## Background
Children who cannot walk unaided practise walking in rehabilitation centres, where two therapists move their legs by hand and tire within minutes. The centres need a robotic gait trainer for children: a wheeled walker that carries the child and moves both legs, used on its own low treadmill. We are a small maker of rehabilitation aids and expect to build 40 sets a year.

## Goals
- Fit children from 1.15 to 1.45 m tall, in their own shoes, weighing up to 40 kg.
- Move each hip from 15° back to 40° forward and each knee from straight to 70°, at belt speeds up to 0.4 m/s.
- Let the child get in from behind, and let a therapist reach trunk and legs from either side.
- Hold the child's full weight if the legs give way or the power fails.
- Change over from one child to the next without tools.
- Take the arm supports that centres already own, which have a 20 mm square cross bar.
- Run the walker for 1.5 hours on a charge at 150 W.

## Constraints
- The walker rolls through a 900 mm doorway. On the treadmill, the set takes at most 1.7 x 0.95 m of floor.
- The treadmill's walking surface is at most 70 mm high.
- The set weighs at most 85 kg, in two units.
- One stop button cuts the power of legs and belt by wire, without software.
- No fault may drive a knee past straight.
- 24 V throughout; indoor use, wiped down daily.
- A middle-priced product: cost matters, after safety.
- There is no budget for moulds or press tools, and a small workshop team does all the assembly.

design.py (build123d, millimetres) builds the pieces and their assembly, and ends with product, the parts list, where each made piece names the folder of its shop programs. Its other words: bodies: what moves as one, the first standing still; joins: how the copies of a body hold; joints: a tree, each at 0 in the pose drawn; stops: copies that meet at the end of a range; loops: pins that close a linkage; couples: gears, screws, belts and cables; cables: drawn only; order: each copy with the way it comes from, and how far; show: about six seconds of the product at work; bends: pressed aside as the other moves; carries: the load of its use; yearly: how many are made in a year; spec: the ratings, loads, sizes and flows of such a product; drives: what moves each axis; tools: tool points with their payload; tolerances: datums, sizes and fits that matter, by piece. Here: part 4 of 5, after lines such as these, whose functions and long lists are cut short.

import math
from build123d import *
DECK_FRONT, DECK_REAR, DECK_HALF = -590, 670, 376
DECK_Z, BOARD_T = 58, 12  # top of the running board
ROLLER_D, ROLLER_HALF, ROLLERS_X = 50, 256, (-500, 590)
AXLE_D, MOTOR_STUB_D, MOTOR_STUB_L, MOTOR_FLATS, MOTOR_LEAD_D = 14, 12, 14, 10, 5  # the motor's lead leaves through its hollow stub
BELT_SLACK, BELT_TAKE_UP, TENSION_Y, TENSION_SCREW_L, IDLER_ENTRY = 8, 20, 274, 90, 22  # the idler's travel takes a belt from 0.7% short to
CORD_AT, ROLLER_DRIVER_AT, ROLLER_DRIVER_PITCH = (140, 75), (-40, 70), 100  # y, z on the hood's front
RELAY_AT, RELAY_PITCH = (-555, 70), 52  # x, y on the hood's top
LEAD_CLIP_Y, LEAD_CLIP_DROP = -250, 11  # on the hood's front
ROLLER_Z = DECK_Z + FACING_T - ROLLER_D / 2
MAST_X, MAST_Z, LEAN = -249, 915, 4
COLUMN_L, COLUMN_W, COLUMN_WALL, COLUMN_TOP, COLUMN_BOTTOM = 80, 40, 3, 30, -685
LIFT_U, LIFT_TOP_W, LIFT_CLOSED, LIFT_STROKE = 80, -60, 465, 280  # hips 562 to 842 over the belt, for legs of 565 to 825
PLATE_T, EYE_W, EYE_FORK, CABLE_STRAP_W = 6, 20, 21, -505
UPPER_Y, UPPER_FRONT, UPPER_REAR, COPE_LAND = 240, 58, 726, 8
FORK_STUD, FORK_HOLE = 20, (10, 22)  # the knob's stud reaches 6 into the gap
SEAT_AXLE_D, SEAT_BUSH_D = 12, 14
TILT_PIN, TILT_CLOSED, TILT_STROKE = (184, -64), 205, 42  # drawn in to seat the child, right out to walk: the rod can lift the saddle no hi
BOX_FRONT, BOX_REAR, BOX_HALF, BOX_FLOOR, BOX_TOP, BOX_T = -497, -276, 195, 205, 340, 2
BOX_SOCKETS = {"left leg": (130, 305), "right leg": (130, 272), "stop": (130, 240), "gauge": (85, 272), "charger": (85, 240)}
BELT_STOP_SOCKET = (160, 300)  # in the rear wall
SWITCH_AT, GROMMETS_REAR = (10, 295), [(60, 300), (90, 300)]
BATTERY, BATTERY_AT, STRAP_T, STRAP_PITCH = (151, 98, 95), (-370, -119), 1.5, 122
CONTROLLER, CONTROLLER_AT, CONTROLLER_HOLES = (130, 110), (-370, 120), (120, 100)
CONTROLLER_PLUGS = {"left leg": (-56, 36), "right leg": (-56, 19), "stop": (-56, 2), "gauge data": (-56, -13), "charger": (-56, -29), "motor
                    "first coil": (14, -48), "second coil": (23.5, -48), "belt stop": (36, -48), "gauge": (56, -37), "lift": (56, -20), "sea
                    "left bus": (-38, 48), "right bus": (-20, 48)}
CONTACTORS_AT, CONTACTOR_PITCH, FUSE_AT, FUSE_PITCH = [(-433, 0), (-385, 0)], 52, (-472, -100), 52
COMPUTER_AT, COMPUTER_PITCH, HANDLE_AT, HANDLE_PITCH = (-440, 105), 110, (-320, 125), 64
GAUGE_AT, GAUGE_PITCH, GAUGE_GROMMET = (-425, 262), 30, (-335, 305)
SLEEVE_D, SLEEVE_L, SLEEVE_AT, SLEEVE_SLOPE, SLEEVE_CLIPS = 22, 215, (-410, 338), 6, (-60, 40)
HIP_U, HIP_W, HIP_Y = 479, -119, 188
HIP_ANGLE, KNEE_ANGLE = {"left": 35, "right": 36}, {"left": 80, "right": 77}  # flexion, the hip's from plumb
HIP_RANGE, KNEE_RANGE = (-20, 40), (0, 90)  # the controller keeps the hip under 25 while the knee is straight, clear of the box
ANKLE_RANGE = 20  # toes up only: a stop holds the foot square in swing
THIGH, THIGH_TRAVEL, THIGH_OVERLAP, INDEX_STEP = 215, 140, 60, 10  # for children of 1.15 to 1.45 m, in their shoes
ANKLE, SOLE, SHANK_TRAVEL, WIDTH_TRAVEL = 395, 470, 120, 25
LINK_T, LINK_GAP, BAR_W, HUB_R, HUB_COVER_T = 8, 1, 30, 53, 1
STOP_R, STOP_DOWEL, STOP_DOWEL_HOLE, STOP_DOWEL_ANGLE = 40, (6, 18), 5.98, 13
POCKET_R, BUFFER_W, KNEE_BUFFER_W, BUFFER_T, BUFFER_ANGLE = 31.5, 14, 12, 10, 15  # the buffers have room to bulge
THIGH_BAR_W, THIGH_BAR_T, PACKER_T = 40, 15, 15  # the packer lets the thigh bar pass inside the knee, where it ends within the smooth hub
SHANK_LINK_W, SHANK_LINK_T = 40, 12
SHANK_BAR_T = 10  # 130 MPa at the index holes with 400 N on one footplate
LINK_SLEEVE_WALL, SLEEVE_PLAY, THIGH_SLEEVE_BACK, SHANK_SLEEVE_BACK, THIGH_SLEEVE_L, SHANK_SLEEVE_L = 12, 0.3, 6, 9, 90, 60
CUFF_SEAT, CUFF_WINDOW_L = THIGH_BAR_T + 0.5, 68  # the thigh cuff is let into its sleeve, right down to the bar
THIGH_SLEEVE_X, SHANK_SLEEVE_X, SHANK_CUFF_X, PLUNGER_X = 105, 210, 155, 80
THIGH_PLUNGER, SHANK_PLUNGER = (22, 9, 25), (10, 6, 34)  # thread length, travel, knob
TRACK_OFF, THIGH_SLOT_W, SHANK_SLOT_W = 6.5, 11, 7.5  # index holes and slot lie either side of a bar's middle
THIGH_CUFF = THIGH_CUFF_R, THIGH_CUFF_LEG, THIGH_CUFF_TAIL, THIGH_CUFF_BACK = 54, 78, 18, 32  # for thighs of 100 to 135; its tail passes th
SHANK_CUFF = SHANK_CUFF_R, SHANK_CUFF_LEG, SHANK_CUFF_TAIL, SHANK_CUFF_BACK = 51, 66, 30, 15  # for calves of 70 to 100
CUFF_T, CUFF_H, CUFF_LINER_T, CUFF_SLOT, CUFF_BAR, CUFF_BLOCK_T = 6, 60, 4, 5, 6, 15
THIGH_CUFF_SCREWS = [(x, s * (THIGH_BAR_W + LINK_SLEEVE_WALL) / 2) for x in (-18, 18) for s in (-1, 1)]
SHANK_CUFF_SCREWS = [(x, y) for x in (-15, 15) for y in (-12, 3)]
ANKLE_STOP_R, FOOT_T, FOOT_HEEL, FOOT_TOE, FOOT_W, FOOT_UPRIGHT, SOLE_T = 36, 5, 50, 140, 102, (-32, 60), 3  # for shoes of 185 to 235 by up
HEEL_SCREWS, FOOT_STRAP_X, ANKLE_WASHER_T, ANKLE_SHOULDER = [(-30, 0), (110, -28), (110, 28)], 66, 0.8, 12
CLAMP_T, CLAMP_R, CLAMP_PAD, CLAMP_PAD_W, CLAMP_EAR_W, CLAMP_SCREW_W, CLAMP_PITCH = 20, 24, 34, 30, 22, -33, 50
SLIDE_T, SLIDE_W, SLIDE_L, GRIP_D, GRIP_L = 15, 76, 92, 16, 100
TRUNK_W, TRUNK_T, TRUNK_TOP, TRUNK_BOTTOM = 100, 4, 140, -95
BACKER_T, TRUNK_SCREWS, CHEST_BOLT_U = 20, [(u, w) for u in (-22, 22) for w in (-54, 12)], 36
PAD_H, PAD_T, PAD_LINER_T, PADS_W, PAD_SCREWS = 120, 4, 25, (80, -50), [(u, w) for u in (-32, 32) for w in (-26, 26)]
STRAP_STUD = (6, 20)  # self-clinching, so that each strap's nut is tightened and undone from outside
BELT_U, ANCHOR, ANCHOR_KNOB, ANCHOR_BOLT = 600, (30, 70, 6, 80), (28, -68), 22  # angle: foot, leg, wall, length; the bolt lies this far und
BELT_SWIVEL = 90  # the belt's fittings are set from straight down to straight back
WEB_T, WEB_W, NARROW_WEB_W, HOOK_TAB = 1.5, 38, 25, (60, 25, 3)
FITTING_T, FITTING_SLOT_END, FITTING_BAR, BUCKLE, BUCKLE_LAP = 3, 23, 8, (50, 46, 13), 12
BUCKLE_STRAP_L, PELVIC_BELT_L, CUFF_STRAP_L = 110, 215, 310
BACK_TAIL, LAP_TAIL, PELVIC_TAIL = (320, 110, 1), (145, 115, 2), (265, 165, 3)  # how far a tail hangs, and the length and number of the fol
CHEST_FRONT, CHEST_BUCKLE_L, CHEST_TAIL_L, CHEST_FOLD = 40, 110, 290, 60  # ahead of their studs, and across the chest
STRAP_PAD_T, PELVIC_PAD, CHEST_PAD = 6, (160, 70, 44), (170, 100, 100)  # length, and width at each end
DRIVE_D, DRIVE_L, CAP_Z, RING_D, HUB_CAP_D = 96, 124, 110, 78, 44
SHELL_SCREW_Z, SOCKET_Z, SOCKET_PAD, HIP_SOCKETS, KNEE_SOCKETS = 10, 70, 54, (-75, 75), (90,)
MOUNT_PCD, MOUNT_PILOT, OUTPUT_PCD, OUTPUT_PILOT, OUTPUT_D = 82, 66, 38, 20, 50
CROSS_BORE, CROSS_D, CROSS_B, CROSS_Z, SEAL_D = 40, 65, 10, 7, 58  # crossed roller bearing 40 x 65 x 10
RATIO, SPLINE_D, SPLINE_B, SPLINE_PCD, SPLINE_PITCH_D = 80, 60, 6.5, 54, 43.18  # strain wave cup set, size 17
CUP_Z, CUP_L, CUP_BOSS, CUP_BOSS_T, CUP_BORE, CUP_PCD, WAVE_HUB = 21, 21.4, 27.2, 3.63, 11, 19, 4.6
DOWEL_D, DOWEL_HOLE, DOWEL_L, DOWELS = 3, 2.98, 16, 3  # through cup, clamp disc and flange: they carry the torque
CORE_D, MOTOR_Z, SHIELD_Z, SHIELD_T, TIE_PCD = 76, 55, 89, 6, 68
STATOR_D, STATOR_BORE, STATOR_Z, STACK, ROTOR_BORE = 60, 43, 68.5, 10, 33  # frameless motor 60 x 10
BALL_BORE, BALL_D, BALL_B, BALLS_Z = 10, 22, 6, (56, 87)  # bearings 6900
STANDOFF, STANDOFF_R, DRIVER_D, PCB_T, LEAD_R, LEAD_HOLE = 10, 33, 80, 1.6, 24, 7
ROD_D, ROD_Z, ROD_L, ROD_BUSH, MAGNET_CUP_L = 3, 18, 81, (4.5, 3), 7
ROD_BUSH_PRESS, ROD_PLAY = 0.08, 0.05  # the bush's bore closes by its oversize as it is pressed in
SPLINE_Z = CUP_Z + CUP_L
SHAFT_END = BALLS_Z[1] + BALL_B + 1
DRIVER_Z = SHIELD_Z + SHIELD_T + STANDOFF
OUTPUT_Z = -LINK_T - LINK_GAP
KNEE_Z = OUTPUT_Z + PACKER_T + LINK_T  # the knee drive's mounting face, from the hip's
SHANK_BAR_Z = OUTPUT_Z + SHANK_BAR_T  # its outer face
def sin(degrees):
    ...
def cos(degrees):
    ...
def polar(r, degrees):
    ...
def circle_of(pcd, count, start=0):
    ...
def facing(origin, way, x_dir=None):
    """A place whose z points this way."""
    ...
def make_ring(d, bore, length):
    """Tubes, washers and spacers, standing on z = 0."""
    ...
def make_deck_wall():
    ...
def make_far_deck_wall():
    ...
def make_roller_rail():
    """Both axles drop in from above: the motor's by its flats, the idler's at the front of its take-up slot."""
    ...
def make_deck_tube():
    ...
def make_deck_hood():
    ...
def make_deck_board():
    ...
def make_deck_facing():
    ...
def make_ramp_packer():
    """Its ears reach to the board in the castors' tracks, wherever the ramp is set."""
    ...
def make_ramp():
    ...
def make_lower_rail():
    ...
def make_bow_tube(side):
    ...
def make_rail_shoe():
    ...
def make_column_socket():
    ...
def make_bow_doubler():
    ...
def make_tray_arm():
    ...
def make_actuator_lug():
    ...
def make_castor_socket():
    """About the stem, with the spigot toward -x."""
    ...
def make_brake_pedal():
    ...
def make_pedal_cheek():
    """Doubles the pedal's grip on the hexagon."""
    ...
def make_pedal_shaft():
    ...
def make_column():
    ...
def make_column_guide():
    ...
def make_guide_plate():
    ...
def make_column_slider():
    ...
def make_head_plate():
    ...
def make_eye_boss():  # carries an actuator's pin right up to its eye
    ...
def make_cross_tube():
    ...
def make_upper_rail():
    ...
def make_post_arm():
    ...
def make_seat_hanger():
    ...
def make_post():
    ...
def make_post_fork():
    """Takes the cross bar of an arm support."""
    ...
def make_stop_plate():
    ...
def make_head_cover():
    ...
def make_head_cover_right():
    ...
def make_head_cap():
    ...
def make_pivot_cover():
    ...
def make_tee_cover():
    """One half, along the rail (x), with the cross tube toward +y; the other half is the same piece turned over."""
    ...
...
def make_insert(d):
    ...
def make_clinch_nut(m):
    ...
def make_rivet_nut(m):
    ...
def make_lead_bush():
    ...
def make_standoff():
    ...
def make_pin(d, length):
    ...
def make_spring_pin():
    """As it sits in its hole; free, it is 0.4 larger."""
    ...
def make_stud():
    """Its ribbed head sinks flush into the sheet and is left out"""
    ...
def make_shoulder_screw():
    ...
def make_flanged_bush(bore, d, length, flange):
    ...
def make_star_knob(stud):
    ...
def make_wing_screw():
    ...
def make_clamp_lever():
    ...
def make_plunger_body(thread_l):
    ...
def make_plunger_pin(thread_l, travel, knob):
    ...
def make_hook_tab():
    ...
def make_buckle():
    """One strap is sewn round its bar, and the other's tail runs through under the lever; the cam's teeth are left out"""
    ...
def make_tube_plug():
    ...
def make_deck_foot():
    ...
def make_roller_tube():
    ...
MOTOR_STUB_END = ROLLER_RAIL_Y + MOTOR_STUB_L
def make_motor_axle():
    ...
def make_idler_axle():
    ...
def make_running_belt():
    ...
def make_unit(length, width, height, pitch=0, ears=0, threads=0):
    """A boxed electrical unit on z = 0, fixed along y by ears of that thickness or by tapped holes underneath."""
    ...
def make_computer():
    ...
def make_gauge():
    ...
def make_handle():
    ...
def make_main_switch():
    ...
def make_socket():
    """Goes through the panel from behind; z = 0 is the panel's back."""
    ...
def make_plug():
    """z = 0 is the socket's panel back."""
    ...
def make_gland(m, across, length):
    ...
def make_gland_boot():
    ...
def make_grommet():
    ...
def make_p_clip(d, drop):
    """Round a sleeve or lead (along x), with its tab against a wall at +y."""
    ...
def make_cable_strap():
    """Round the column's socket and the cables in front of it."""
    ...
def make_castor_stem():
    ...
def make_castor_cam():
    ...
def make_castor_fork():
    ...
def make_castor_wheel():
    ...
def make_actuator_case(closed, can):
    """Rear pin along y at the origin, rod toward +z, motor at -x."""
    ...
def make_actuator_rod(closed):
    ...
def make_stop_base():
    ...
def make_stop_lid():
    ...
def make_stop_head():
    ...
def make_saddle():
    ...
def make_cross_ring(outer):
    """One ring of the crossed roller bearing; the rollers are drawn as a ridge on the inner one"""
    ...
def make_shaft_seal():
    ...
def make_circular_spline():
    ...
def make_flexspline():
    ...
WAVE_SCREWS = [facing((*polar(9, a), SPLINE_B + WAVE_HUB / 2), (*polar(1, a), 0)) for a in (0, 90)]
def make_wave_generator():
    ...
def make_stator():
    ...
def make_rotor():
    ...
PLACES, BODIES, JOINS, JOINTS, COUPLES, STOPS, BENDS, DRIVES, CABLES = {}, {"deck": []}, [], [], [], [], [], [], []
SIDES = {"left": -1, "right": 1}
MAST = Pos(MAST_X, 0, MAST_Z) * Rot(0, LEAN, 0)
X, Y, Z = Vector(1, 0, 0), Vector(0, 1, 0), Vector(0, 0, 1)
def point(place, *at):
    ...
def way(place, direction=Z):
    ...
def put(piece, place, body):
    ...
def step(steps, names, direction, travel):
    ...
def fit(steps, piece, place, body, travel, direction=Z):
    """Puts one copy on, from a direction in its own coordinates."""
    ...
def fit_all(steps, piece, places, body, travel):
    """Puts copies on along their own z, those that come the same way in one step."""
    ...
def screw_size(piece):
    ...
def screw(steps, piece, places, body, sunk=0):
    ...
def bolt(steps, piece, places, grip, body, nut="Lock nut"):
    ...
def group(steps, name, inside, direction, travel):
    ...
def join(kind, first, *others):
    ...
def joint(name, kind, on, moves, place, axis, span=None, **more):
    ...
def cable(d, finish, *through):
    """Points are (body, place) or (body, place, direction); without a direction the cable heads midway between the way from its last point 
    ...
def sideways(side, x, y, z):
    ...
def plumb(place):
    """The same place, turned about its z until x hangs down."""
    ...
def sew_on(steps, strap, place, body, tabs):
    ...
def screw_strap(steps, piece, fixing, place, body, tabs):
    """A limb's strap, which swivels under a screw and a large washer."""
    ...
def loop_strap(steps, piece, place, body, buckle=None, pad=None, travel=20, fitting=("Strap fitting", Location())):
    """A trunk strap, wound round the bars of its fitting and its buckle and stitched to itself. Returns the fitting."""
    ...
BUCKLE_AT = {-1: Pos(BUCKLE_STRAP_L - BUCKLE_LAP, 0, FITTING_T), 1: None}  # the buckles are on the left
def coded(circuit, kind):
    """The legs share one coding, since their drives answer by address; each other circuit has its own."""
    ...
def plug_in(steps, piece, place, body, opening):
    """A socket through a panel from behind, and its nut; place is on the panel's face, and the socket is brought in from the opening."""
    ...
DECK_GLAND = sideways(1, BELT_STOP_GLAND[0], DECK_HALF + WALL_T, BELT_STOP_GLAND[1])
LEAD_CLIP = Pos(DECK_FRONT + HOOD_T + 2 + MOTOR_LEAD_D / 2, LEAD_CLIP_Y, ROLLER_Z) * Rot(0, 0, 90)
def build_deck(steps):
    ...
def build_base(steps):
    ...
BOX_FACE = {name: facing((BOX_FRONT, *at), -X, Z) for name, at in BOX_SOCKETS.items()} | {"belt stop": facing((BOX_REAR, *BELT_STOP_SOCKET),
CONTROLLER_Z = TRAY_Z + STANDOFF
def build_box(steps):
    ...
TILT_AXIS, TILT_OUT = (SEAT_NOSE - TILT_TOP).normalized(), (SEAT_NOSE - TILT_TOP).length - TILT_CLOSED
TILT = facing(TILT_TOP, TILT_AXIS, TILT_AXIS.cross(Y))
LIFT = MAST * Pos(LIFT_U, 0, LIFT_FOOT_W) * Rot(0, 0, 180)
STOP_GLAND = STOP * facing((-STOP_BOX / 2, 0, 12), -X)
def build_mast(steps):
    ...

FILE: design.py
def build_drive(name, at, out, on, moves, shell, sockets):
    """One joint drive: at is its housing's place and out its output's. Returns its steps."""
    steps, output, motor, spins = [], [], [], f"{name} rotor"
    z, back = lambda place, height: place * Pos(0, 0, height), way(at, -Z)
    flange = fit(output, "Output flange", out, moves, 10)
    rings = [put("Output bearing outer ring", z(at, CROSS_Z), on), put("Output bearing inner ring", z(out, CROSS_Z), moves)]
    step(output, rings, way(at), 22)
    fit(output, "Clamp disc", out, moves, 12)
    cup = fit(output, "Flexspline", z(out, SPLINE_Z), moves, 8)
    join("press", flange, *fit_all(output, "Cup dowel", [out * Pos(*p, DOWEL_Z) for p in CUP_DOWELS], moves, 45))
    fit(output, "Cup washer", z(out, CUP_Z + CUP_BOSS_T), moves, 30)
    fit_all(output, "Cap screw M3x16", [out * Pos(*p, CUP_Z + CUP_BOSS_T + 2) for p in circle_of(CUP_PCD, 6)], moves, 42)
    fit(steps, "Gear housing", at, on, 10)
    group(steps, f"{name} output", output, back, 50)
    cover = fit(steps, "Bearing cover", at, on, 25, -Z)
    screw(steps, "Countersunk screw M4x12", [at * facing((*p, 0), -Z) for p in circle_of(MOUNT_PCD, 6)], on)
    join("press", cover, fit(steps, "Output seal", z(at, 0.5), on, 22, -Z))
    fit(steps, "Circular spline", z(at, SPLINE_Z), on, 15)
    fit_all(steps, "Cap screw M3x12", [at * Pos(*p, SPLINE_Z + SPLINE_B) for p in circle_of(SPLINE_PCD, 12)], on, 20)

    housing = fit(motor, "Motor housing", at, on, 10)
    stator = fit(motor, "Motor stator", z(at, STATOR_Z), on, 28)
    join("glue", housing, stator)
    spindle = []
    shaft = fit(spindle, "Rotor shaft", at, spins, 10)
    join("press", shaft, fit(spindle, "Rod bush", z(at, SHAFT_END - ROD_BUSH[1]), spins, 6))
    rotor = fit(spindle, "Motor rotor", z(at, STATOR_Z - 2), spins, 30)
    join("glue", shaft, rotor)
    for height, direction in zip(BALLS_Z, (back, way(at))):
        balls = [put("Rotor bearing outer ring", z(at, height), on), put("Rotor bearing inner ring", z(at, height), spins)]
        step(spindle, balls, direction, 22)
        join("press", shaft, balls[1])
    group(motor, f"{name} spindle", spindle, way(at), 50)
    fit(motor, "Preload washer", z(at, BALLS_Z[1] + BALL_B), on, 4)
    wave = fit(motor, "Wave generator", z(at, SPLINE_Z), spins, 14, -Z)
    join("glue", shaft, wave)  # retaining compound, besides the set screws
    screw(motor, "Set screw M3x5", [z(at, SPLINE_Z) * p for p in WAVE_SCREWS], spins)
    group(steps, f"{name} motor", motor, way(at), 16)
    shield = fit(steps, "End shield", at, on, 10)
    join("press", shield, *fit_all(steps, "Lead bush", [at * Pos(*p, SHIELD_Z + SHIELD_T) for p in circle_of(2 * LEAD_R, 2)], on, 8))
    screw(steps, "Cap screw M4x50", [at * Pos(*p, SHIELD_Z + SHIELD_T) for p in circle_of(TIE_PCD, 4)], on)

    rod = fit(steps, "Encoder rod", z(out, ROD_Z), moves, ROD_L)
    holder = fit(steps, "Magnet cup", z(out, ROD_Z + ROD_L - 4), moves, 8)
    join("glue", rod, flange, holder)
    join("glue", holder, fit(steps, "Encoder magnet", z(out, ROD_Z + ROD_L + MAGNET_CUP_L - 6.5), moves, 5))
    posts = [at * Pos(*p, SHIELD_Z + SHIELD_T) for p in DRIVER_POSTS]
    fit_all(steps, "Standoff", posts, on, 8)
    fit(steps, "Driver board", z(at, DRIVER_Z), on, 10)
    screw(steps, "Button screw M3x6", [z(p, STANDOFF + PCB_T) for p in posts], on)

    skin, lamp = [], []
    case = fit(skin, shell, at, on, 10)
    for place in socket_places(sockets):
        plug_in(skin, "Socket", at * place, on, way(at, Z * 60))
    group(steps, f"{name} shell", skin, way(at), DRIVE_L)
    screw(steps, "Button screw M3x8", [at * p for p in SHELL_SCREWS], on)
    cap = fit(lamp, "End cap", at, on, 10)
    ring = fit(lamp, "Light ring", z(at, DRIVE_L), on, 25, -Z)
    join("glue", ring, cap, fit(lamp, "Hub cap", z(at, DRIVE_L), on, 25, -Z))
    group(steps, f"{name} lamp", lamp, way(at), 16)
    join("snap", case, cap)

    lead = lambda r, angle, height, *direction: (on, point(at, *polar(r, angle), height), *(way(at, d) for d in direction))
    # Supply and phases leave the board as soldered tails of 1.5 mm2. Their XT30 and MR30 plugs, 5.3 thick, are mated over the open shell and pushed down beside the motor
    on_pad = lambda x, y: (on, point(at, x, y, DRIVER_Z + PCB_T), back)
    for angle in sockets:  # power and CAN, from each socket round the board's rim, as one thin lead
        s = 1 if angle > 0 else -1
        turn = [lead(41.5, a, DRIVER_Z + 8) for a in range(angle - 15, 25 if s > 0 else -175, -25)]
        cable(2, "red plastic", lead(46, angle, SOCKET_Z, Z * 0.3 - Vector(*polar(1, angle))), lead(41.5, angle, SOCKET_Z + 12, Z), lead(42, angle - 3, DRIVER_Z), *turn,
              on_pad(s * DRIVER_SUPPLY[0], DRIVER_SUPPLY[1]))
    for angle, finish, end in ((0, "yellow plastic", on_pad(*DRIVER_PHASES)), (180, "black plastic", lead(35, 90, DRIVER_Z + 4.5))):  # phases, and Hall sensors with thermistor, each as one thin lead
        cable(2.2, finish, lead(LEAD_R, angle, STATOR_Z + STACK + 6, Z), lead(LEAD_R, angle, SHIELD_Z + SHIELD_T - 2, Z), lead(LEAD_R, angle - 45, DRIVER_Z - 5.5),
              lead(37, angle - 92, DRIVER_Z - 5), lead(42.5, angle - 98, DRIVER_Z), lead(39.5, angle - 93, DRIVER_Z + 4.5), end)

    span = HIP_RANGE if "hip" in name else KNEE_RANGE
    now, axis = (HIP_ANGLE if "hip" in name else KNEE_ANGLE)[name.split()[0]], Y if "hip" in name else -Y
    joint(name, "hinge", on, moves, at, axis, (span[0] - now, span[1] - now))
    joint(spins, "hinge", on, spins, at, axis)
    COUPLES.append({"follows": spins, "drive": name, "ratio": -RATIO, "between": [wave, cup], "unit": True})
    DRIVES.append({"joint": name, "by": [stator, rotor], "rated": 22, "peak": 43, "speed": 225, "brake": False})
    return steps


LEG_PLUGS = {}

def build_leg(steps, side):
    s = SIDES[side]
    hand, leg = -s, []
    mount, thigh, knee, shank, bar, foot = (f"{side} {part}" for part in ("hip mount", "thigh", "lower thigh", "shank", "lower shank", "foot"))
    link = lambda origin, angle: facing(origin, Y * s, (-sin(angle), 0, -cos(angle)))
    flat = lambda frame, z, t=LINK_T: frame * Pos(0, 0, z - t / 2) * Rot(90 + 90 * s, 0, 0)  # a plate whose outer face lies at z
    outside = lambda frame, x, y, z: frame * Pos(x, hand * y, z)
    inside = lambda frame, x, y, z: outside(frame, x, y, z) * Rot(180, 0, 0)
    hip_at = link(point(MAST, HIP_U, s * HIP_Y, HIP_W), LEAN)
    hip_out = link(hip_at.position, HIP_ANGLE[side])
    knee_at = hip_out * Pos(THIGH, 0, KNEE_Z)
    knee_out = link(knee_at.position, HIP_ANGLE[side] - KNEE_ANGLE[side])
    knee_housing = knee_at * Rot(0, 0, 90 + 90 * s)

    def mount_drive(steps, plate, at, out, on, link_piece, t, swing, fixing, moves):
        stopped = []
        seat = fit(stopped, plate, flat(at, 0), on, 20, Z * s)
        join("press", seat, *fit_all(stopped, "Stop pin", [inside(at, *p, -0.5) for p in STOP_DOWELS], on, 20))
        block = fit(stopped, "Stop block", inside(at, 0, 0, -LINK_T), on, 15)
        screw(stopped, "Countersunk screw M4x20", [outside(at, -STOP_R, 0, 0)], on)
        group(steps, f"{seat} with stop", stopped, way(at, -Z), 20)
        screw(steps, "Countersunk screw M4x20", [inside(at, *p, -LINK_T) for p in circle_of(MOUNT_PCD, 6, 30)], on)
        arm = fit(steps, link_piece, flat(out, OUTPUT_Z, t), moves, 10, Z * s)
        screw(steps, fixing, [inside(out, *p, OUTPUT_Z - t) for p in circle_of(OUTPUT_PCD, 6, 30)], moves)
        for angle, back in buffer_faces(swing):
            buffer = fit(steps, "Knee buffer" if swing == KNEE_SWING and back > 0 else "Stop buffer", flat(out, OUTPUT_Z - 0.5, BUFFER_T) * Rot(0, 0, angle + back * BUFFER_ANGLE / 2), moves, 20, Z * s)
            join("glue", arm, buffer)
        if swing == KNEE_SWING:
            BENDS.append([buffer, block])
            STOPS.append({"joint": f"{side} knee", "at": KNEE_RANGE[0] - KNEE_ANGLE[side], "between": [arm, block]})
        join("glue", arm, fit(steps, "Hub cover", inside(out, 0, 0, OUTPUT_Z - t), moves, 5))
        return arm

    def fit_cuff(steps, limb, sizes, screws, frame, x, z, fixing, body):
        r, _, _, back = sizes
        place = frame * facing((x, hand * back, z - r - CUFF_T), X * hand, Y * hand)
        band = []
        cuff = fit(band, f"{limb} cuff", place, body, 10)
        if limb == "Thigh":
            strap = put("Thigh strap", place * Rot(-90, 0, 0), body)
            band.append({"put": [strap], "in_place": "threaded"})
            join("tie", strap, cuff)
            sew_on(band, strap, place * Rot(-90, 0, 0), body, [facing((THIGH_STRAP_X - HOOKED + PLY, 0, THIGH_STRAP_END - HOOK_TAB[0] / 2), X, Z)])
        else:
            screw_strap(band, "Cuff strap", "Button screw M4x8", plumb(place * facing((CUFF_STRAP_X, r + CUFF_T, 0), Y)), body, [Pos(CUFF_STRAP_END + HOOK_TAB[0] / 2, 0, WEB_T)])
        group(steps, f"{cuff} with strap", band, way(place, -Y), 12)
        screw(steps, fixing, [place * facing((across - back, r, along), -Y) for along, across in screws], body)
        join("glue", cuff, fit(steps, f"{limb} cuff liner", place, body, CUFF_H + 5, Z * hand))

    def fit_plunger(steps, limb, place, travel, bar, stop, on, moves, span):
        """A length that is set by an index plunger; the sleeve is on the thigh's lower part, and on the shank's upper one."""
        name, pin, holder = f"{side} {limb.lower()} length", f"{side} {limb.lower()} plunger", moves if limb == "Thigh" else on
        plunger = [put(f"{limb} plunger body", place, holder), put(f"{limb} plunger pin", place, pin)]
        step(steps, plunger, way(place), 35)
        joint(name, "slide", on, moves, place, way(place, X), span, after={pin: travel, "lift": 50}, holds_by=[plunger[1], bar])  # with the feet off the belt
        STOPS.extend({"joint": name, "at": end, "between": [bar, stop]} for end in span)
        joint(pin, "slide", holder, pin, place, way(place), (0, travel), holds_by=plunger[::-1])

    lower, link_back = build_drive(f"{side} knee", knee_housing, knee_out, knee, shank, "Knee shell", KNEE_SOCKETS), OUTPUT_Z - SHANK_LINK_T
    mount_drive(lower, "Knee plate", knee_at, knee_out, knee, "Shank link", SHANK_LINK_T, KNEE_SWING, "Countersunk screw M5x20", shank)
    shank_bar = fit(lower, "Shank bar", flat(knee_out, SHANK_BAR_Z, SHANK_BAR_T), bar, 10, -Z * s)
    fit(lower, "Shank sleeve", knee_out * Pos(SHANK_SLEEVE_X, 0, OUTPUT_Z) * Rot(0, 0, 90 + 90 * s), shank, 12)
    screw(lower, "Button screw M5x25", [inside(knee_out, *p, link_back) for p in sleeve_screws(SHANK_SLEEVE_X, SHANK_SLEEVE_L, BAR_W)], shank)
    stop, = screw(lower, "Button screw M5x30", [inside(knee_out, SHANK_SLEEVE_X, -TRACK_OFF, link_back)], shank)
    index = outside(knee_out, SHANK_SLEEVE_X, TRACK_OFF, OUTPUT_Z + SHANK_SLEEVE_H)
    fit(lower, "Shim ring", index, shank, 3)
    fit_plunger(lower, "Shank", index * Pos(0, 0, 1), SHANK_PLUNGER[1], shank_bar, stop, shank, bar, (-SHANK_TRAVEL, 0))
    fit(lower, "Cuff block", flat(knee_out * Pos(SHANK_CUFF_X, 0, 0), link_back, CUFF_BLOCK_T), shank, 5, Z * s)
    fit_cuff(lower, "Shank", SHANK_CUFF, SHANK_CUFF_SCREWS, knee_out, SHANK_CUFF_X, link_back - CUFF_BLOCK_T, "Countersunk screw M5x30", shank)

    shoe, tread = [], knee_out * facing((SOLE - SOLE_T, 0, OUTPUT_Z - 1 - FOOT_SIDE), -X, -Y * hand)
    insole = tread * Pos(0, 0, FOOT_T)
    cup = fit(shoe, "Heel cup", insole, foot, 10)
    join("press", cup, *fit_all(shoe, "Insert M3", [insole * facing((*p, 0), -Z) for p in HEEL_SCREWS], foot, 6))
    join("press", cup, *fit_all(shoe, "Insert M4", [insole * p for p in FOOT_STRAP_ENDS], foot, 6))
    for end, tabs in zip(FOOT_STRAP_ENDS, ([], [facing((FOOT_STRAP_RISE - PLY, 0, -HEEL_HALF), -X, Z)])):
        screw_strap(shoe, "Foot strap", "Button screw M4x6", insole * end, foot, tabs)
    plate = fit(shoe, f"Footplate {side}", tread, foot, 100, -Z)
    screw(shoe, "Countersunk screw M3x10", [tread * facing((*p, 0), -Z) for p in HEEL_SCREWS], foot)
    join("glue", plate, fit(shoe, "Sole", tread * Pos(0, 0, -SOLE_T / 2), foot, 5, -Z))
    pivot, limit = (ANKLE, 0), (ANKLE + ANKLE_STOP[0], ANKLE_STOP[1])  # the two screws take the child's weight on the plate as a couple, which spares the bush
    fit(shoe, "Ankle washer", outside(knee_out, *limit, OUTPUT_Z - 1), foot, 3)
    join("press", shank_bar, fit(lower, "Ankle bush", inside(knee_out, *pivot, OUTPUT_Z), bar, 10))
    group(lower, f"{side} shoe", shoe, way(knee_out, -Z), 10)
    spring = fit(lower, "Ankle wave washer", outside(knee_out, *pivot, SHANK_BAR_Z), foot, 3)
    fit(lower, "Ankle washer", outside(knee_out, *limit, SHANK_BAR_Z + LINK_GAP - ANKLE_WASHER_T), foot, 3)
    _, peg = fit_all(lower, "Ankle screw", [outside(knee_out, *p, SHANK_BAR_Z + LINK_GAP) for p in (pivot, limit)], foot, 26)
    fit_all(lower, "Ankle nut", [inside(knee_out, *p, OUTPUT_Z - 1 - FOOT_T) for p in (pivot, limit)], foot, 8)
    joint(f"{side} ankle", "hinge", bar, foot, outside(knee_out, *pivot, -5), Y, (0, ANKLE_RANGE), holds_by=[spring, shank_bar])
    STOPS.extend({"joint": f"{side} ankle", "at": end, "between": [peg, shank_bar]} for end in (0, ANKLE_RANGE))

    leg += build_drive(f"{side} hip", hip_at, hip_out, mount, thigh, "Hip shell", HIP_SOCKETS)
    thigh_bar = mount_drive(leg, "Hip plate", hip_at, hip_out, mount, "Thigh bar", THIGH_BAR_T, HIP_SWING, "Countersunk screw M5x25", thigh)
    fit(leg, "Knee packer", flat(hip_out, OUTPUT_Z + PACKER_T, PACKER_T), knee, 10, -Z * s)
    group(leg, f"{side} lower leg", lower, way(hip_out, X), 220)
    fit(leg, "Thigh sleeve", hip_out * Pos(THIGH_SLEEVE_X, 0, OUTPUT_Z) * (Rot(0, 180, 0) if s < 0 else Rot(180, 0, 0)), knee, 18)
    screw(leg, "Button screw M5x35", [outside(hip_out, *p, KNEE_Z) for p in sleeve_screws(THIGH_SLEEVE_X, THIGH_SLEEVE_L, THIGH_BAR_W)], knee)
    stop, = screw(leg, "Button screw M5x35", [outside(hip_out, THIGH_SLEEVE_X, -TRACK_OFF, KNEE_Z)], knee)
    fit_plunger(leg, "Thigh", outside(hip_out, PLUNGER_X, TRACK_OFF, KNEE_Z), THIGH_PLUNGER[1], thigh_bar, stop, thigh, knee, (0, THIGH_TRAVEL))
    fit_cuff(leg, "Thigh", THIGH_CUFF, THIGH_CUFF_SCREWS, hip_out, THIGH_SLEEVE_X, OUTPUT_Z - CUFF_SEAT, "Countersunk screw M5x20", knee)

    top = MAST * Pos(HIP_U, s * HIP_Y, CLAMP_PAD) * Rot(0, 0, 90 - 90 * s)
    slide = fit(leg, "Width slide", top, mount, 10, Y)
    fit(leg, "Hip backer", hip_at * Pos(0, 0, -LINK_T - BACKER_T), mount, 25, -Z)
    screw(leg, "Countersunk screw M6x40", [inside(hip_at, *p, -LINK_T - BACKER_T) for p in SLIDE_SCREWS], mount)
    fit(leg, "Grip post", top * Pos(0, SLIDE_SLOT_Y, SLIDE_T), mount, 10)
    screw(leg, "Button screw M6x25", [top * facing((0, SLIDE_SLOT_Y, 0), -Z)], mount)
    trunk_y = HIP_Y - LINK_T - BACKER_T - TRUNK_T
    fit(leg, "Trunk plate", MAST * facing((HIP_U, s * (trunk_y + TRUNK_T), 0), -Y * s, X * s), mount, 10)
    screw(leg, "Countersunk screw M5x30", [MAST * sideways(-s, HIP_U + u, -trunk_y, w) for u, w in TRUNK_SCREWS], mount)
    chest = MAST * facing((HIP_U - CHEST_BOLT_U, s * (trunk_y + TRUNK_T), PADS_W[0]), Y * s, -X)
    for w in PADS_W:
        pad = MAST * Pos(HIP_U, s * trunk_y, w) * Rot(90 + 90 * s, 0, 0)
        if w > 0:
            studded = []
            shell = fit(studded, "Pad shell", pad, mount, 10, Y)
            join("press", shell, *(fit(studded, "Clinch stud", pad * p * Pos(0, 0, -PAD_T), mount, STRAP_STUD[1] + 3, -Z) for p in PAD_STUDS))
            group(leg, f"{shell} with studs", studded, way(pad, Y), STRAP_STUD[1])
        else:
            shell = fit(leg, "Pad shell", pad, mount, 10, Y)
        screw(leg, "Countersunk screw M4x8", [pad * facing((u, PAD_T, v), Y) for u, v in PAD_SCREWS], mount)
        if w > 0:
            back = plumb(pad * PAD_STRAP * Pos(0, 0, 1.6))
            fit(leg, "Washer M6", pad * PAD_STRAP, mount, 3)
            loop_strap(leg, "Buckle strap" if s < 0 else "Body strap", back, mount, BUCKLE_AT[s])
            fit(leg, "Lock nut", back * Pos(0, 0, FITTING_T), mount, 14)
        join("glue", shell, fit(leg, "Pad liner", pad, mount, 15, Y))

    rail = f"Upper rail-{(3 + s) // 2}"

    def clamp(u, up, fixing):
        place = MAST * facing((u, s * UPPER_Y, 0), X * (-s * up), -Y * s)
        join("clamp", rail, fit(steps, "Rail clamp", place, "carriage", UPPER_REAR - u + CLAMP_T, Z * (-s * up)))
        fit(steps, fixing, place * facing((-CLAMP_EAR_W / 2, CLAMP_SCREW_W, 0), -X, Y), "carriage", 23)

    for t in (-1, 1):
        clamp(HIP_U + t * CLAMP_PITCH / 2, 1, "Cap screw M6x20")
    steps += [{"group": f"{side} leg", "steps": leg}, {"put": [f"@{side} leg"], "path": [way(MAST, Z * 8), way(MAST, X * 400)]}]
    over = [MAST * Pos(HIP_U + t * CLAMP_PITCH / 2, s * UPPER_Y, CLAMP_PAD + SLIDE_T) for t in (-1, 1)]
    washers = fit_all(steps, "Washer M6", over, "carriage", 3)
    lever = lambda t, place: fit(steps, "Clamp lever", place * Pos(0, 0, 1.6) * Rot(0, 0, (90 - 20 * t) * s), "carriage", 28)
    stop = lever(1, over[1])
    joint(f"{side} width", "slide", "carriage", mount, top, Y * s, (-WIDTH_TRAVEL, WIDTH_TRAVEL), holds_by=[washers[1], slide])  # set with both levers loose
    STOPS.extend({"joint": f"{side} width", "at": end, "between": [slide, stop]} for end in (-WIDTH_TRAVEL, WIDTH_TRAVEL))
    if s < 0:
        inner = lambda across, way: facing((CHEST_FRONT - PLY, 0, -across), way, -Z)
        loop_strap(steps, "Chest buckle strap", chest, mount, inner(CHEST_BUCKLE_L - BUCKLE_LAP, X), ("Chest pad", inner(70, -X)), CHEST_TAIL_L)
    else:
        loop_strap(steps, "Chest tail strap", chest, mount, travel=CHEST_TAIL_L)
    fit(steps, "Lock nut", chest * Pos(0, 0, FITTING_T), mount, 14)
    lever(-1, over[0])  # only now, since the chest strap's fitting comes in across its place

    for t, fixing in ((-1, "Cap screw M6x20"), (1, "Wing screw")):
        clamp(BELT_U + t * CLAMP_PITCH / 2, -1, fixing)
    anchor = MAST * facing((BELT_U, s * (UPPER_Y - ANCHOR_HEEL), -CLAMP_PAD), -Z, -X * s)
    fit(steps, "Belt anchor", anchor, "carriage", 10)
    screw(steps, "Button screw M6x16", [anchor * Pos(t * CLAMP_PITCH / 2, ANCHOR_HEEL, ANCHOR[2]) for t in (-1, 1)], "carriage")
    belt = MAST * facing((BELT_U + ANCHOR_KNOB[0], s * (UPPER_Y - ANCHOR_HEEL + ANCHOR[2]), ANCHOR_KNOB[1] - ANCHOR_BOLT), Y * s, -Z)
    strap, buckle, face_out = ("Pelvic belt", Pos(PELVIC_BELT_L - BUCKLE_LAP, 0, -WEB_T), Location()) if s < 0 else ("Pelvic tail", None, Pos(0, 0, FITTING_T) * Rot(180, 0, 0))
    swivel = f"{side} belt fitting"
    fitting = loop_strap(steps, strap, belt, swivel, buckle, ("Pelvic pad", Pos(32, 0, FITTING_T + WEB_T)), fitting=("Belt fitting", face_out))
    bolt(steps, "Button screw M6x20", [belt * facing((0, 0, -ANCHOR[2]), -Z)], ANCHOR[2] + FITTING_T, "carriage")  # its lock nut is run up only so far that the fitting still turns by hand
    knob = fit(steps, "Star knob", belt * Pos(-ANCHOR_BOLT, 0, FITTING_T), "carriage", 12)
    joint(swivel, "hinge", "carriage", swivel, belt, -Y, (0, BELT_SWIVEL), holds_by=[knob, fitting])
    STOPS.extend({"joint": swivel, "at": end, "between": [fitting, knob]} for end in (0, BELT_SWIVEL))
    join("press", rail, *fit_all(steps, "Rail plug", [MAST * facing((u, s * UPPER_Y, 0), X * t) for u, t in ((UPPER_FRONT, -1), (UPPER_REAR, 1))], "carriage", 16))

    front, rear = [hip_at * p * Pos(0, 0, -BOX_T) for p in socket_places(HIP_SOCKETS[::hand])]
    LEG_PLUGS[side] = [(mount, front), (mount, rear), (knee, knee_housing * socket_places(KNEE_SOCKETS)[0] * Pos(0, 0, -BOX_T))]
    for body, place in LEG_PLUGS[side]:
        fit(steps, "Plug", place, body, 10)


def lay_cables():
    grey, base = "light grey plastic", lambda *points: [("walker", p) for p in points]
    leaving = lambda body, place, sense=1: (body, point(place, 0, 0, 42), way(place, Z * sense))
    lanes = {"left leg": (0, 5.2), "right leg": (4.5, -2.6), "stop": (-4.5, -2.6)}
    slack = {"left leg": [(-590, 118, 284), (-634, 70, 236), (-648, 0, 210), (-614, -100, 250), (-574, -180, 303)],
             "right leg": [(-572, 108, 252), (-580, 45, 236), (-560, -55, 232), (-548, -135, 258), (-556, -192, 302)],
             "stop": [(-585, 132, 245), *[(-615 + 0.9 * k + 14 * cos(90 * k), 112 - 2.4 * k, 262 + 14 * sin(90 * k)) for k in range(-1, 39)], (-574, -50, 273), (-566, -150, 310)]}
    climb = {"left leg": [(-351, -24, 417), (-345, -70, 476), (-295, -100, 539)], "right leg": [(-347, -4, 417), (-345, 55, 480), (-295, 100, 545)],
             "stop": [(-352, -13, 417), (-374, -40, 516), (-398, -80, 626)]}
    for k, (name, lane) in enumerate(lanes.items()):
        plug = BOX_FACE[name] * Pos(0, 0, -BOX_T)
        through = [("walker", point(SLEEVE, end * (SLEEVE_L / 2 + 5), *lane), way(SLEEVE, X)) for end in (-1, 1)]
        back = [(-262 + 9 * k, -170, 356 + 2 * k), (-300, -112 + 9 * k, 352), (-354 - 4 * k, -52 + 12 * k, 354)]
        start = [leaving("walker", plug), *base(*slack[name]), *through, *base(*back, *climb[name])]
        if name == "stop":
            cable(8, grey, *start, ("carriage", (-395, -130, 715)), ("carriage", (-362, -195, 800)), ("carriage", point(STOP_GLAND, 0, 0, 72), way(STOP_GLAND, -Z)),
                  ("carriage", point(STOP_GLAND, 0, 0, -10), way(STOP_GLAND, -Z)))
        else:
            s, plugs = SIDES[name.split()[0]], LEG_PLUGS[name.split()[0]]
            cable(8, grey, *start, ("carriage", (-174, s * 140, 612)), ("carriage", (-34, s * 200, 700)), leaving(*plugs[0], -1))
            cable(5, grey, leaving(*plugs[1]), (plugs[1][0], (392, s * 280, 650)), (plugs[2][0], (432, s * 298, 566)), (plugs[2][0], (360, s * 295, 498)), leaving(*plugs[2], -1))
    board = lambda plug: ("walker", Vector(*CONTROLLER_AT, CONTROLLER_Z + 14) + CONTROLLER_PLUGS[plug], -Z)
    for (y, z), plugs in zip(BOX_SOCKETS.values(), (("left leg", "left bus"), ("right leg", "right bus"), ("stop",), ("gauge data",), ("charger",))):
        for plug in plugs:
            cable(2.5 if "bus" in plug else 4, "black plastic", ("walker", (BOX_FRONT + BOX_T + 6, y, z), X), ("walker", (-455, board(plug)[1].Y, max(z, 262))), board(plug))
    (lift_y, z), (tilt_y, _) = GROMMETS_REAR
    inside = lambda y, plug: [("walker", (BOX_REAR + 8, y, z), -X), ("walker", (BOX_REAR - 8, y, z), -X), board(plug)]
    cable(5, "black rubber", ("walker", point(LIFT, -40, -18, 26), Y), *inside(lift_y, "lift"))
    cable(5, "black rubber", ("seat actuator", point(TILT, -40, 0, 128), TILT_AXIS), ("carriage", (-150, 48, 660)), ("walker", (-140, 70, 440)), ("walker", (-150, 85, 260)), ("walker", (-195, 90, 205)), ("walker", (-232, 90, 255)),
          *inside(tilt_y, "seat"))  # the loop pays out as the lift rises
    terminals = (BATTERY_AT[0], BATTERY_AT[1] + 32)
    terminal = lambda at, height, dx=0, sense=1: ("walker", (at[0] + dx, at[1], TRAY_Z + height), Z * sense)
    (first, second), over = (lambda dx, dy, sense=1, at=at: terminal((at[0], at[1] + dy), 45, dx, sense) for at in CONTACTORS_AT), lambda x, y, z=280: ("walker", (x, y, z))
    cable(4, "red plastic", terminal(terminals, BATTERY[2], -60), over(-455, -94, 322), terminal(FUSE_AT, 26, -5, -1))
    cable(4, "red plastic", terminal(FUSE_AT, 26, 5), over(-456, -66), over(-442, -18, 295), ("walker", (BOX_FRONT + 34, SWITCH_AT[0] - 5, SWITCH_AT[1]), -X))
    cable(4, "red plastic", ("walker", (BOX_FRONT + 34, SWITCH_AT[0] + 5, SWITCH_AT[1]), X), first(-12, -8, -1))
    cable(4, "red plastic", first(12, -8), over(sum(x for x, _ in CONTACTORS_AT) / 2, -8, 266), second(-12, -8, -1))
    for start, via, plug, finish in ((first(-12, -4), (-415, 42, 286), "battery", "red"), (first(0, 12), (-395, 42, 278), "first coil", "blue"), (second(-12, -4), (-365, 85, 300), "link", "red"),
                                     (second(0, 12), (-360, 42, 280), "second coil", "blue"), (second(12, -8), (-385, 42, 268), "motor rail", "orange")):
        cable(4, f"{finish} plastic", start, over(*via), board(plug))
    cable(4, "black plastic", terminal(terminals, BATTERY[2], -40), ("walker", (-412, -40, 322)), ("walker", (-415, 45, 300)), ("walker", board("motor rail")[1] - X * 7.2, -Z))
    cable(4, "black plastic", ("walker", (*COMPUTER_AT, BOX_TOP), -Z), ("walker", (-420, 130, 285)), board("computer"))
    cable(5, grey, ("walker", (GAUGE_AT[0] + 24, -BOX_HALF - 16, GAUGE_AT[1] + 14), X), ("walker", (-360, -226, 285)), ("walker", (GAUGE_GROMMET[0], -BOX_HALF - 6, GAUGE_GROMMET[1]), Y),
          ("walker", (GAUGE_GROMMET[0], -BOX_HALF + 6, GAUGE_GROMMET[1]), Y), ("walker", (-335, -130, 322)), ("walker", (-385, -50, 315)), ("walker", (-372, 30, 300)), board("gauge"))
    cable(6, grey, leaving("walker", BOX_FACE["gauge"] * Pos(0, 0, -BOX_T)), *base((-566, 45, 222), (-545, -60, 203), (-518, -160, 226), (-492, -210, 262)),
          ("walker", (GAUGE_AT[0] - 24, -BOX_HALF - 16, GAUGE_AT[1] + 8), X))
    hood = lambda x, y, z, *direction: ("deck", (DECK_FRONT + x, y, z), *direction)
    relay = lambda dx, dy, z, direction: ("deck", (RELAY_AT[0] + dx, RELAY_AT[1] + dy, z), direction)
    cable(7, "white plastic", hood(-70, -190, 4), hood(-42, -90, 36), hood(-36, -20, 66), hood(-52, 105, 72, Y), hood(-26, *CORD_AT, X), hood(10, *CORD_AT, X), relay(0, 32, 92, -Y))
    cable(4, "red plastic", relay(-10, -15, 82, -Z), hood(18, ROLLER_DRIVER_AT[0] + 60, 62, -Y))
    gland = lambda height: ("deck", point(DECK_GLAND, 0, 0, height), -Y)
    cable(5, "black rubber", leaving("walker", BOX_FACE["belt stop"] * Pos(0, 0, -BOX_T)), *base((-205, 220, 296), (-235, 335, 286), (-300, 410, 190)),
          ("deck", (-480, 440, 85)), gland(26), gland(-14), relay(10, 32, 104, -Y))
    cable(4, "blue plastic", ("walker", (BOX_REAR - BOX_T - 6, *BELT_STOP_SOCKET), -X), ("walker", (-330, 125, 290)), board("belt stop"))
    stub = lambda dx, y, direction: ("deck", (ROLLERS_X[0] + dx, -y, ROLLER_Z), direction)  # out along the axle, and forward outside the rail, away from all that turns
    cable(MOTOR_LEAD_D, "black rubber", stub(0, ROLLER_HALF, -Y), stub(0, MOTOR_STUB_END + 3, -Y), stub(-24, MOTOR_STUB_END + 27, -X), stub(-58, MOTOR_STUB_END + 27, -X),
          *(("deck", point(LEAD_CLIP, along, 0, 0), Y) for along in (-26, 10)), hood(18, ROLLER_DRIVER_AT[0] - 60, ROLLER_DRIVER_AT[1], Y))


ORDER, WALKER = [], []
build_deck(ORDER)
joint("stand", "slide", "deck", "walker", Pos(0, 0, DECK_Z), Z, (0, 30), lifts_off=True)
build_base(WALKER)
build_box(WALKER)
build_mast(WALKER)
for leg_side in SIDES:
    build_leg(WALKER, leg_side)
for box_circuit in BOX_FACE:
    if box_circuit != "charger":
        fit(WALKER, coded(box_circuit, "Plug"), BOX_FACE[box_circuit] * Pos(0, 0, -BOX_T), "walker", 10)
WALKER.append({"put": [put("Cable strap", MAST * Pos(0, 0, CABLE_STRAP_W), "walker")], "in_place": "tied"})
join("tie", "Cable strap-1", "Column socket-1")  # closed by hook and loop; the cables draw their slack through it as the lift rises
group(ORDER, "walker", WALKER, Z, 100)
lay_cables()


def copies(piece, shape=None):
    shape = shape or make_screw(screw_size(piece))
    return [place * shape for place in PLACES[piece]]


if __name__ == "__main__":
    assembly = Compound(children=[
        *copies("Deck wall", make_deck_wall()),  # Deck wall
        *copies("Far deck wall", make_far_deck_wall()),  # Far deck wall
        *copies("Roller rail", make_roller_rail()),  # Roller rail
        *copies("Deck tube", make_deck_tube()),  # Deck tube
        *copies("Deck hood", make_deck_hood()),  # Deck hood
        *copies("Deck board", make_deck_board()),  # Deck board
        *copies("Deck facing", make_deck_facing()),  # Deck facing
        *copies("Ramp packer", make_ramp_packer()),  # Ramp packer
        *copies("Ramp", make_ramp()),  # Ramp
        *copies("Lower rail", make_lower_rail()),  # Lower rail
        *copies("Bow tube left", make_bow_tube(-1)),  # Bow tube left
        *copies("Bow tube right", make_bow_tube(1)),  # Bow tube right
        *copies("Column socket", make_column_socket()),  # Column socket
        *copies("Bow doubler", make_bow_doubler()),  # Bow doubler
        *copies("Tray arm", make_tray_arm()),  # Tray arm
        *copies("Actuator lug", make_actuator_lug()),  # Actuator lug
        *copies("Rail shoe", make_rail_shoe()),  # Rail shoe
        *copies("Castor socket", make_castor_socket()),  # Castor socket
        *copies("Brake pedal", make_brake_pedal()),  # Brake pedal
        *copies("Pedal cheek", make_pedal_cheek()),  # Pedal cheek
        *copies("Pedal shaft", make_pedal_shaft()),  # Pedal shaft
        *copies("Column", make_column()),  # Column
        *copies("Column guide", make_column_guide()),  # Column guide
        *copies("Guide plate", make_guide_plate()),  # Guide plate
        *copies("Column slider", make_column_slider()),  # Column slider
        *copies("Head plate", make_head_plate()),  # Head plate
        *copies("Cross tube", make_cross_tube()),  # Cross tube
        *copies("Upper rail", make_upper_rail()),  # Upper rail
        *copies("Eye boss", make_eye_boss()),  # Eye boss
        *copies("Post arm", make_post_arm()),  # Post arm
        *copies("Seat hanger", make_seat_hanger()),  # Seat hanger
        *copies("Stop plate", make_stop_plate()),  # Stop plate
        *copies("Post", make_post()),  # Post
        *copies("Post fork", make_post_fork()),  # Post fork
        *copies("Head cover left", make_head_cover()),  # Head cover left
        *copies("Head cover right", make_head_cover_right()),  # Head cover right
        *copies("Head cap", make_head_cap()),  # Head cap
        *copies("Pivot cover", make_pivot_cover()),  # Pivot cover
        *copies("Tee cover", make_tee_cover()),  # Tee cover
        *copies("Seat lever", make_seat_lever()),  # Seat lever
        *copies("Lever pad", make_lever_pad()),  # Lever pad
        *copies("Seat post", make_seat_post()),  # Seat post
        *copies("Seat pan", make_seat_pan()),  # Seat pan
        *copies("Seat axle", make_seat_axle()),  # Seat axle
        *copies("Tray", make_tray()),  # Tray
        *copies("Box cover", make_box_cover()),  # Box cover
        *copies("Battery strap", make_battery_strap()),  # Battery strap
        *copies("Battery pad", make_battery_pad()),  # Battery pad
        *copies("Controller board", make_controller_board()),  # Controller board
        *copies("Cable sleeve", make_cable_sleeve()),  # Cable sleeve
        *copies("Bearing cover", make_bearing_cover()),  # Bearing cover
        *copies("Gear housing", make_gear_housing()),  # Gear housing
        *copies("Output flange", make_output_flange()),  # Output flange
        *copies("Clamp disc", make_clamp_disc()),  # Clamp disc
        *copies("Cup washer", make_cup_washer()),  # Cup washer
        *copies("Motor housing", make_motor_housing()),  # Motor housing
        *copies("End shield", make_end_shield()),  # End shield
        *copies("Rotor shaft", make_rotor_shaft()),  # Rotor shaft
        *copies("Encoder rod", make_encoder_rod()),  # Encoder rod
        *copies("Magnet cup", make_magnet_cup()),  # Magnet cup
        *copies("Driver board", make_driver_board()),  # Driver board
        *copies("Hip shell", make_drive_shell(HIP_SOCKETS)),  # Hip shell
        *copies("Knee shell", make_drive_shell(KNEE_SOCKETS)),  # Knee shell
        *copies("End cap", make_end_cap()),  # End cap
        *copies("Light ring", make_light_ring()),  # Light ring
        *copies("Hub cap", make_hub_cap()),  # Hub cap
        *copies("Hip plate", make_hip_plate()),  # Hip plate
        *copies("Hip backer", make_hip_backer()),  # Hip backer
        *copies("Thigh bar", make_thigh_bar()),  # Thigh bar
        *copies("Knee plate", make_knee_plate()),  # Knee plate
        *copies("Shank link", make_shank_link()),  # Shank link
        *copies("Shank bar", make_shank_bar()),  # Shank bar
        *copies("Knee packer", make_knee_packer()),  # Knee packer
        *copies("Stop block", make_stop_block()),  # Stop block
        *copies("Stop buffer", make_stop_buffer()),  # Stop buffer
        *copies("Knee buffer", make_knee_buffer()),  # Knee buffer
        *copies("Hub cover", make_hub_cover()),  # Hub cover
        *copies("Thigh sleeve", make_thigh_sleeve()),  # Thigh sleeve
        *copies("Shank sleeve", make_shank_sleeve()),  # Shank sleeve
        *copies("Cuff block", make_cuff_block()),  # Cuff block
        *copies("Thigh cuff", make_thigh_cuff()),  # Thigh cuff
        *copies("Shank cuff", make_shank_cuff()),  # Shank cuff
        *copies("Thigh cuff liner", make_cuff_liner(THIGH_CUFF)),  # Thigh cuff liner
        *copies("Shank cuff liner", make_cuff_liner(SHANK_CUFF)),  # Shank cuff liner
        *copies("Thigh strap", make_thigh_strap()),  # Thigh strap
        *copies("Cuff strap", make_cuff_strap()),  # Cuff strap
        *copies("Strap fitting", make_strap_fitting()),  # Strap fitting
        *copies("Belt fitting", make_belt_fitting()),  # Belt fitting
        *copies("Body strap", make_tail_strap(*BACK_TAIL)),  # Body strap
        *copies("Buckle strap", make_buckle_strap()),  # Buckle strap
        *copies("Lap strap", make_tail_strap(*LAP_TAIL)),  # Lap strap
        *copies("Chest buckle strap", make_chest_buckle_strap()),  # Chest buckle strap
        *copies("Chest tail strap", make_chest_tail_strap()),  # Chest tail strap

        *copies("Chest pad", make_strap_pad(*CHEST_PAD)),  # Chest pad
        *copies("Pelvic belt", make_pelvic_belt()),  # Pelvic belt
        *copies("Pelvic tail", make_pelvic_tail()),  # Pelvic tail
        *copies("Pelvic pad", make_strap_pad(*PELVIC_PAD)),  # Pelvic pad
        *copies("Footplate left", make_footplate()),  # Footplate left
        *copies("Footplate right", make_footplate_right()),  # Footplate right
        *copies("Sole", make_sole()),  # Sole
        *copies("Heel cup", make_heel_cup()),  # Heel cup
        *copies("Foot strap", make_foot_strap()),  # Foot strap
        *copies("Rail clamp", make_rail_clamp()),  # Rail clamp
        *copies("Width slide", make_width_slide()),  # Width slide
        *copies("Grip post", make_grip_post()),  # Grip post
        *copies("Trunk plate", make_trunk_plate()),  # Trunk plate
        *copies("Pad shell", make_pad_shell()),  # Pad shell
        *copies("Pad liner", make_pad_liner()),  # Pad liner
        *copies("Belt anchor", make_belt_anchor()),  # Belt anchor
        *copies("Motor roller axle", make_motor_axle()),  # Motor roller axle
        *copies("Motor roller tube", make_roller_tube()),  # Motor roller tube
        *copies("Idler roller axle", make_idler_axle()),  # Idler roller axle
        *copies("Idler roller tube", make_roller_tube()),  # Idler roller tube
        *copies("Running belt", make_running_belt()),  # Running belt
        *copies("Roller driver", make_unit(60, 120, 30, ROLLER_DRIVER_PITCH, threads=8)),  # Roller driver
        *copies("Belt relay", make_unit(40, 64, 36, RELAY_PITCH, threads=8)),  # Belt relay
        *copies("Deck foot", make_deck_foot()),  # Deck foot
        *copies("Castor stem", make_castor_stem()),  # Castor stem
        *copies("Castor cam", make_castor_cam()),  # Castor cam
        *copies("Castor fork", make_castor_fork()),  # Castor fork
        *copies("Castor wheel", make_castor_wheel()),  # Castor wheel
        *copies("Lift actuator case", make_actuator_case(LIFT_CLOSED, 58)),  # Lift actuator case
        *copies("Lift actuator rod", make_actuator_rod(LIFT_CLOSED)),  # Lift actuator rod
        *copies("Seat actuator case", make_actuator_case(TILT_CLOSED, 84)),  # Seat actuator case
        *copies("Seat actuator rod", make_actuator_rod(TILT_CLOSED)),  # Seat actuator rod
        *copies("Column sleeve", make_ring(10, 6.4, COLUMN_W)),  # Column sleeve
        *copies("Shim ring", make_ring(18, 12.1, 1)),  # Shim ring
        *copies("Rod bush", make_ring(ROD_BUSH[0] + ROD_BUSH_PRESS, ROD_D + ROD_PLAY + ROD_BUSH_PRESS, ROD_BUSH[1])),  # Rod bush
        *copies("Seat bush", make_flanged_bush(SEAT_AXLE_D, SEAT_BUSH_D, 9, 20)),  # Seat bush
        *copies("Ankle bush", make_flanged_bush(8, 10, SHANK_BAR_T, 15)),  # Ankle bush
        *copies("Saddle", make_saddle()),  # Saddle
        *copies("Stop box base", make_stop_base()),  # Stop box base
        *copies("Stop box lid", make_stop_lid()),  # Stop box lid
        *copies("Emergency stop head", make_stop_head()),  # Emergency stop head
        *copies("Gland M20", make_gland(20, 22, 26)),  # Gland M20
        *copies("Gland M12", make_gland(12, 15, 22)),  # Gland M12
        *copies("Gland nut", make_nut(12, 17, 5)),  # Gland nut
        *copies("Gland boot", make_gland_boot()),  # Gland boot
        *copies("Grommet", make_grommet()),  # Grommet
        *copies("Socket", make_socket()),  # Socket
        *copies("Stop socket", make_socket()),  # Stop socket
        *copies("Gauge socket", make_socket()),  # Gauge socket
        *copies("Charger socket", make_socket()),  # Charger socket
        *copies("Belt stop socket", make_socket()),  # Belt stop socket
        *copies("Socket nut", make_nut(12, 15, 3)),  # Socket nut
        *copies("Plug", make_plug()),  # Plug
        *copies("Stop plug", make_plug()),  # Stop plug
        *copies("Gauge plug", make_plug()),  # Gauge plug
        *copies("Belt stop plug", make_plug()),  # Belt stop plug
        *copies("Main switch", make_main_switch()),  # Main switch
        *copies("Main switch nut", make_nut(22, 27, 4)),  # Main switch nut
        *copies("Battery", make_unit(*BATTERY)),  # Battery
        *copies("Contactor", make_unit(44, 42, 45, CONTACTOR_PITCH, ears=4)),  # Contactor
        *copies("Fuse holder", make_unit(24, 42, 26, FUSE_PITCH, ears=4)),  # Fuse holder
        *copies("Gait computer", make_computer()),  # Gait computer
        *copies("Battery gauge", make_gauge()),  # Battery gauge
        *copies("Cover handle", make_handle()),  # Cover handle
        *copies("Sleeve clip", make_p_clip(SLEEVE_D, CLIP_DROP)),  # Sleeve clip
        *copies("Lead clip", make_p_clip(MOTOR_LEAD_D, LEAD_CLIP_DROP)),  # Lead clip
        *copies("Cable strap", make_cable_strap()),  # Cable strap
        *copies("Rail plug", make_tube_plug()),  # Rail plug
        *copies("Output bearing outer ring", make_cross_ring(True)),  # Output bearing outer ring
        *copies("Output bearing inner ring", make_cross_ring(False)),  # Output bearing inner ring
        *copies("Output seal", make_shaft_seal()),  # Output seal
        *copies("Circular spline", make_circular_spline()),  # Circular spline
        *copies("Flexspline", make_flexspline()),  # Flexspline
        *copies("Wave generator", make_wave_generator()),  # Wave generator
        *copies("Motor stator", make_stator()),  # Motor stator
        *copies("Motor rotor", make_rotor()),  # Motor rotor
        *copies("Rotor bearing outer ring", make_ring(BALL_D, 13.9, BALL_B)),  # Rotor bearing outer ring
        *copies("Rotor bearing inner ring", make_ring(13.8, BALL_BORE, BALL_B)),  # Rotor bearing inner ring
        *copies("Preload washer", make_ring(21.5, 16, 0.5)),  # Preload washer
        *copies("Encoder magnet", make_pin(6, 2.5)),  # Encoder magnet
        *copies("Standoff", make_standoff()),  # Standoff
        *copies("Cup dowel", make_pin(DOWEL_D, DOWEL_L)),  # Cup dowel
        *copies("Spring pin", make_spring_pin()),  # Spring pin
        *copies("Clinch stud", make_stud()),  # Clinch stud
        *copies("Stop pin", make_pin(*STOP_DOWEL)),  # Stop pin
        *copies("Thigh plunger body", make_plunger_body(THIGH_PLUNGER[0])),  # Thigh plunger body
        *copies("Thigh plunger pin", make_plunger_pin(*THIGH_PLUNGER)),  # Thigh plunger pin
        *copies("Shank plunger body", make_plunger_body(SHANK_PLUNGER[0])),  # Shank plunger body
        *copies("Shank plunger pin", make_plunger_pin(*SHANK_PLUNGER)),  # Shank plunger pin
        *copies("Ankle screw", make_shoulder_screw()),  # Ankle screw
        *copies("Ankle wave washer", make_ring(15, 8.4, LINK_GAP)),  # Ankle wave washer
        *copies("Ankle washer", make_ring(22, 8.2, ANKLE_WASHER_T)),  # Ankle washer
        *copies("Ankle nut", make_nut(6, 10, 6)),  # Ankle nut
        *copies("Hook tab", make_hook_tab()),  # Hook tab
        *copies("Buckle", make_buckle()),  # Buckle
        *copies("Star knob", make_star_knob(10)),  # Star knob
        *copies("Fork knob", make_star_knob(FORK_STUD)),  # Fork knob
        *copies("Wing screw", make_wing_screw()),  # Wing screw
        *copies("Tension screw", make_screw(f"ISO4762 M6x{TENSION_SCREW_L}")),  # Tension screw
        *copies("Clamp lever", make_clamp_lever()),  # Clamp lever
        *copies("Insert M3", make_insert(3)),  # Insert M3
        *copies("Insert M4", make_insert(4)),  # Insert M4
        *copies("Clinch nut M3", make_clinch_nut(3)),  # Clinch nut M3
        *copies("Clinch nut M4", make_clinch_nut(4)),  # Clinch nut M4
        *copies("Rivet nut M4", make_rivet_nut(4)),  # Rivet nut M4
        *copies("Rivet nut M5", make_rivet_nut(5)),  # Rivet nut M5
        *copies("Rivet nut M6", make_rivet_nut(6)),  # Rivet nut M6
        *copies("Lead bush", make_lead_bush()),  # Lead bush
        *copies("Lock nut", make_nut(6, 10, 7)),  # Lock nut
        *copies("Lock nut M4", make_nut(4, 7, 5)),  # Lock nut M4
        *copies("Axle nut", make_nut(MOTOR_STUB_D, 18, 6)),  # Axle nut
        *copies("Washer M4", make_ring(12, 4.3, 1)),  # Washer M4
        *copies("Washer M6", make_ring(18, 6.4, 1.6)),  # Washer M6
        *copies("Button screw M3x6"),  # Button screw M3x6
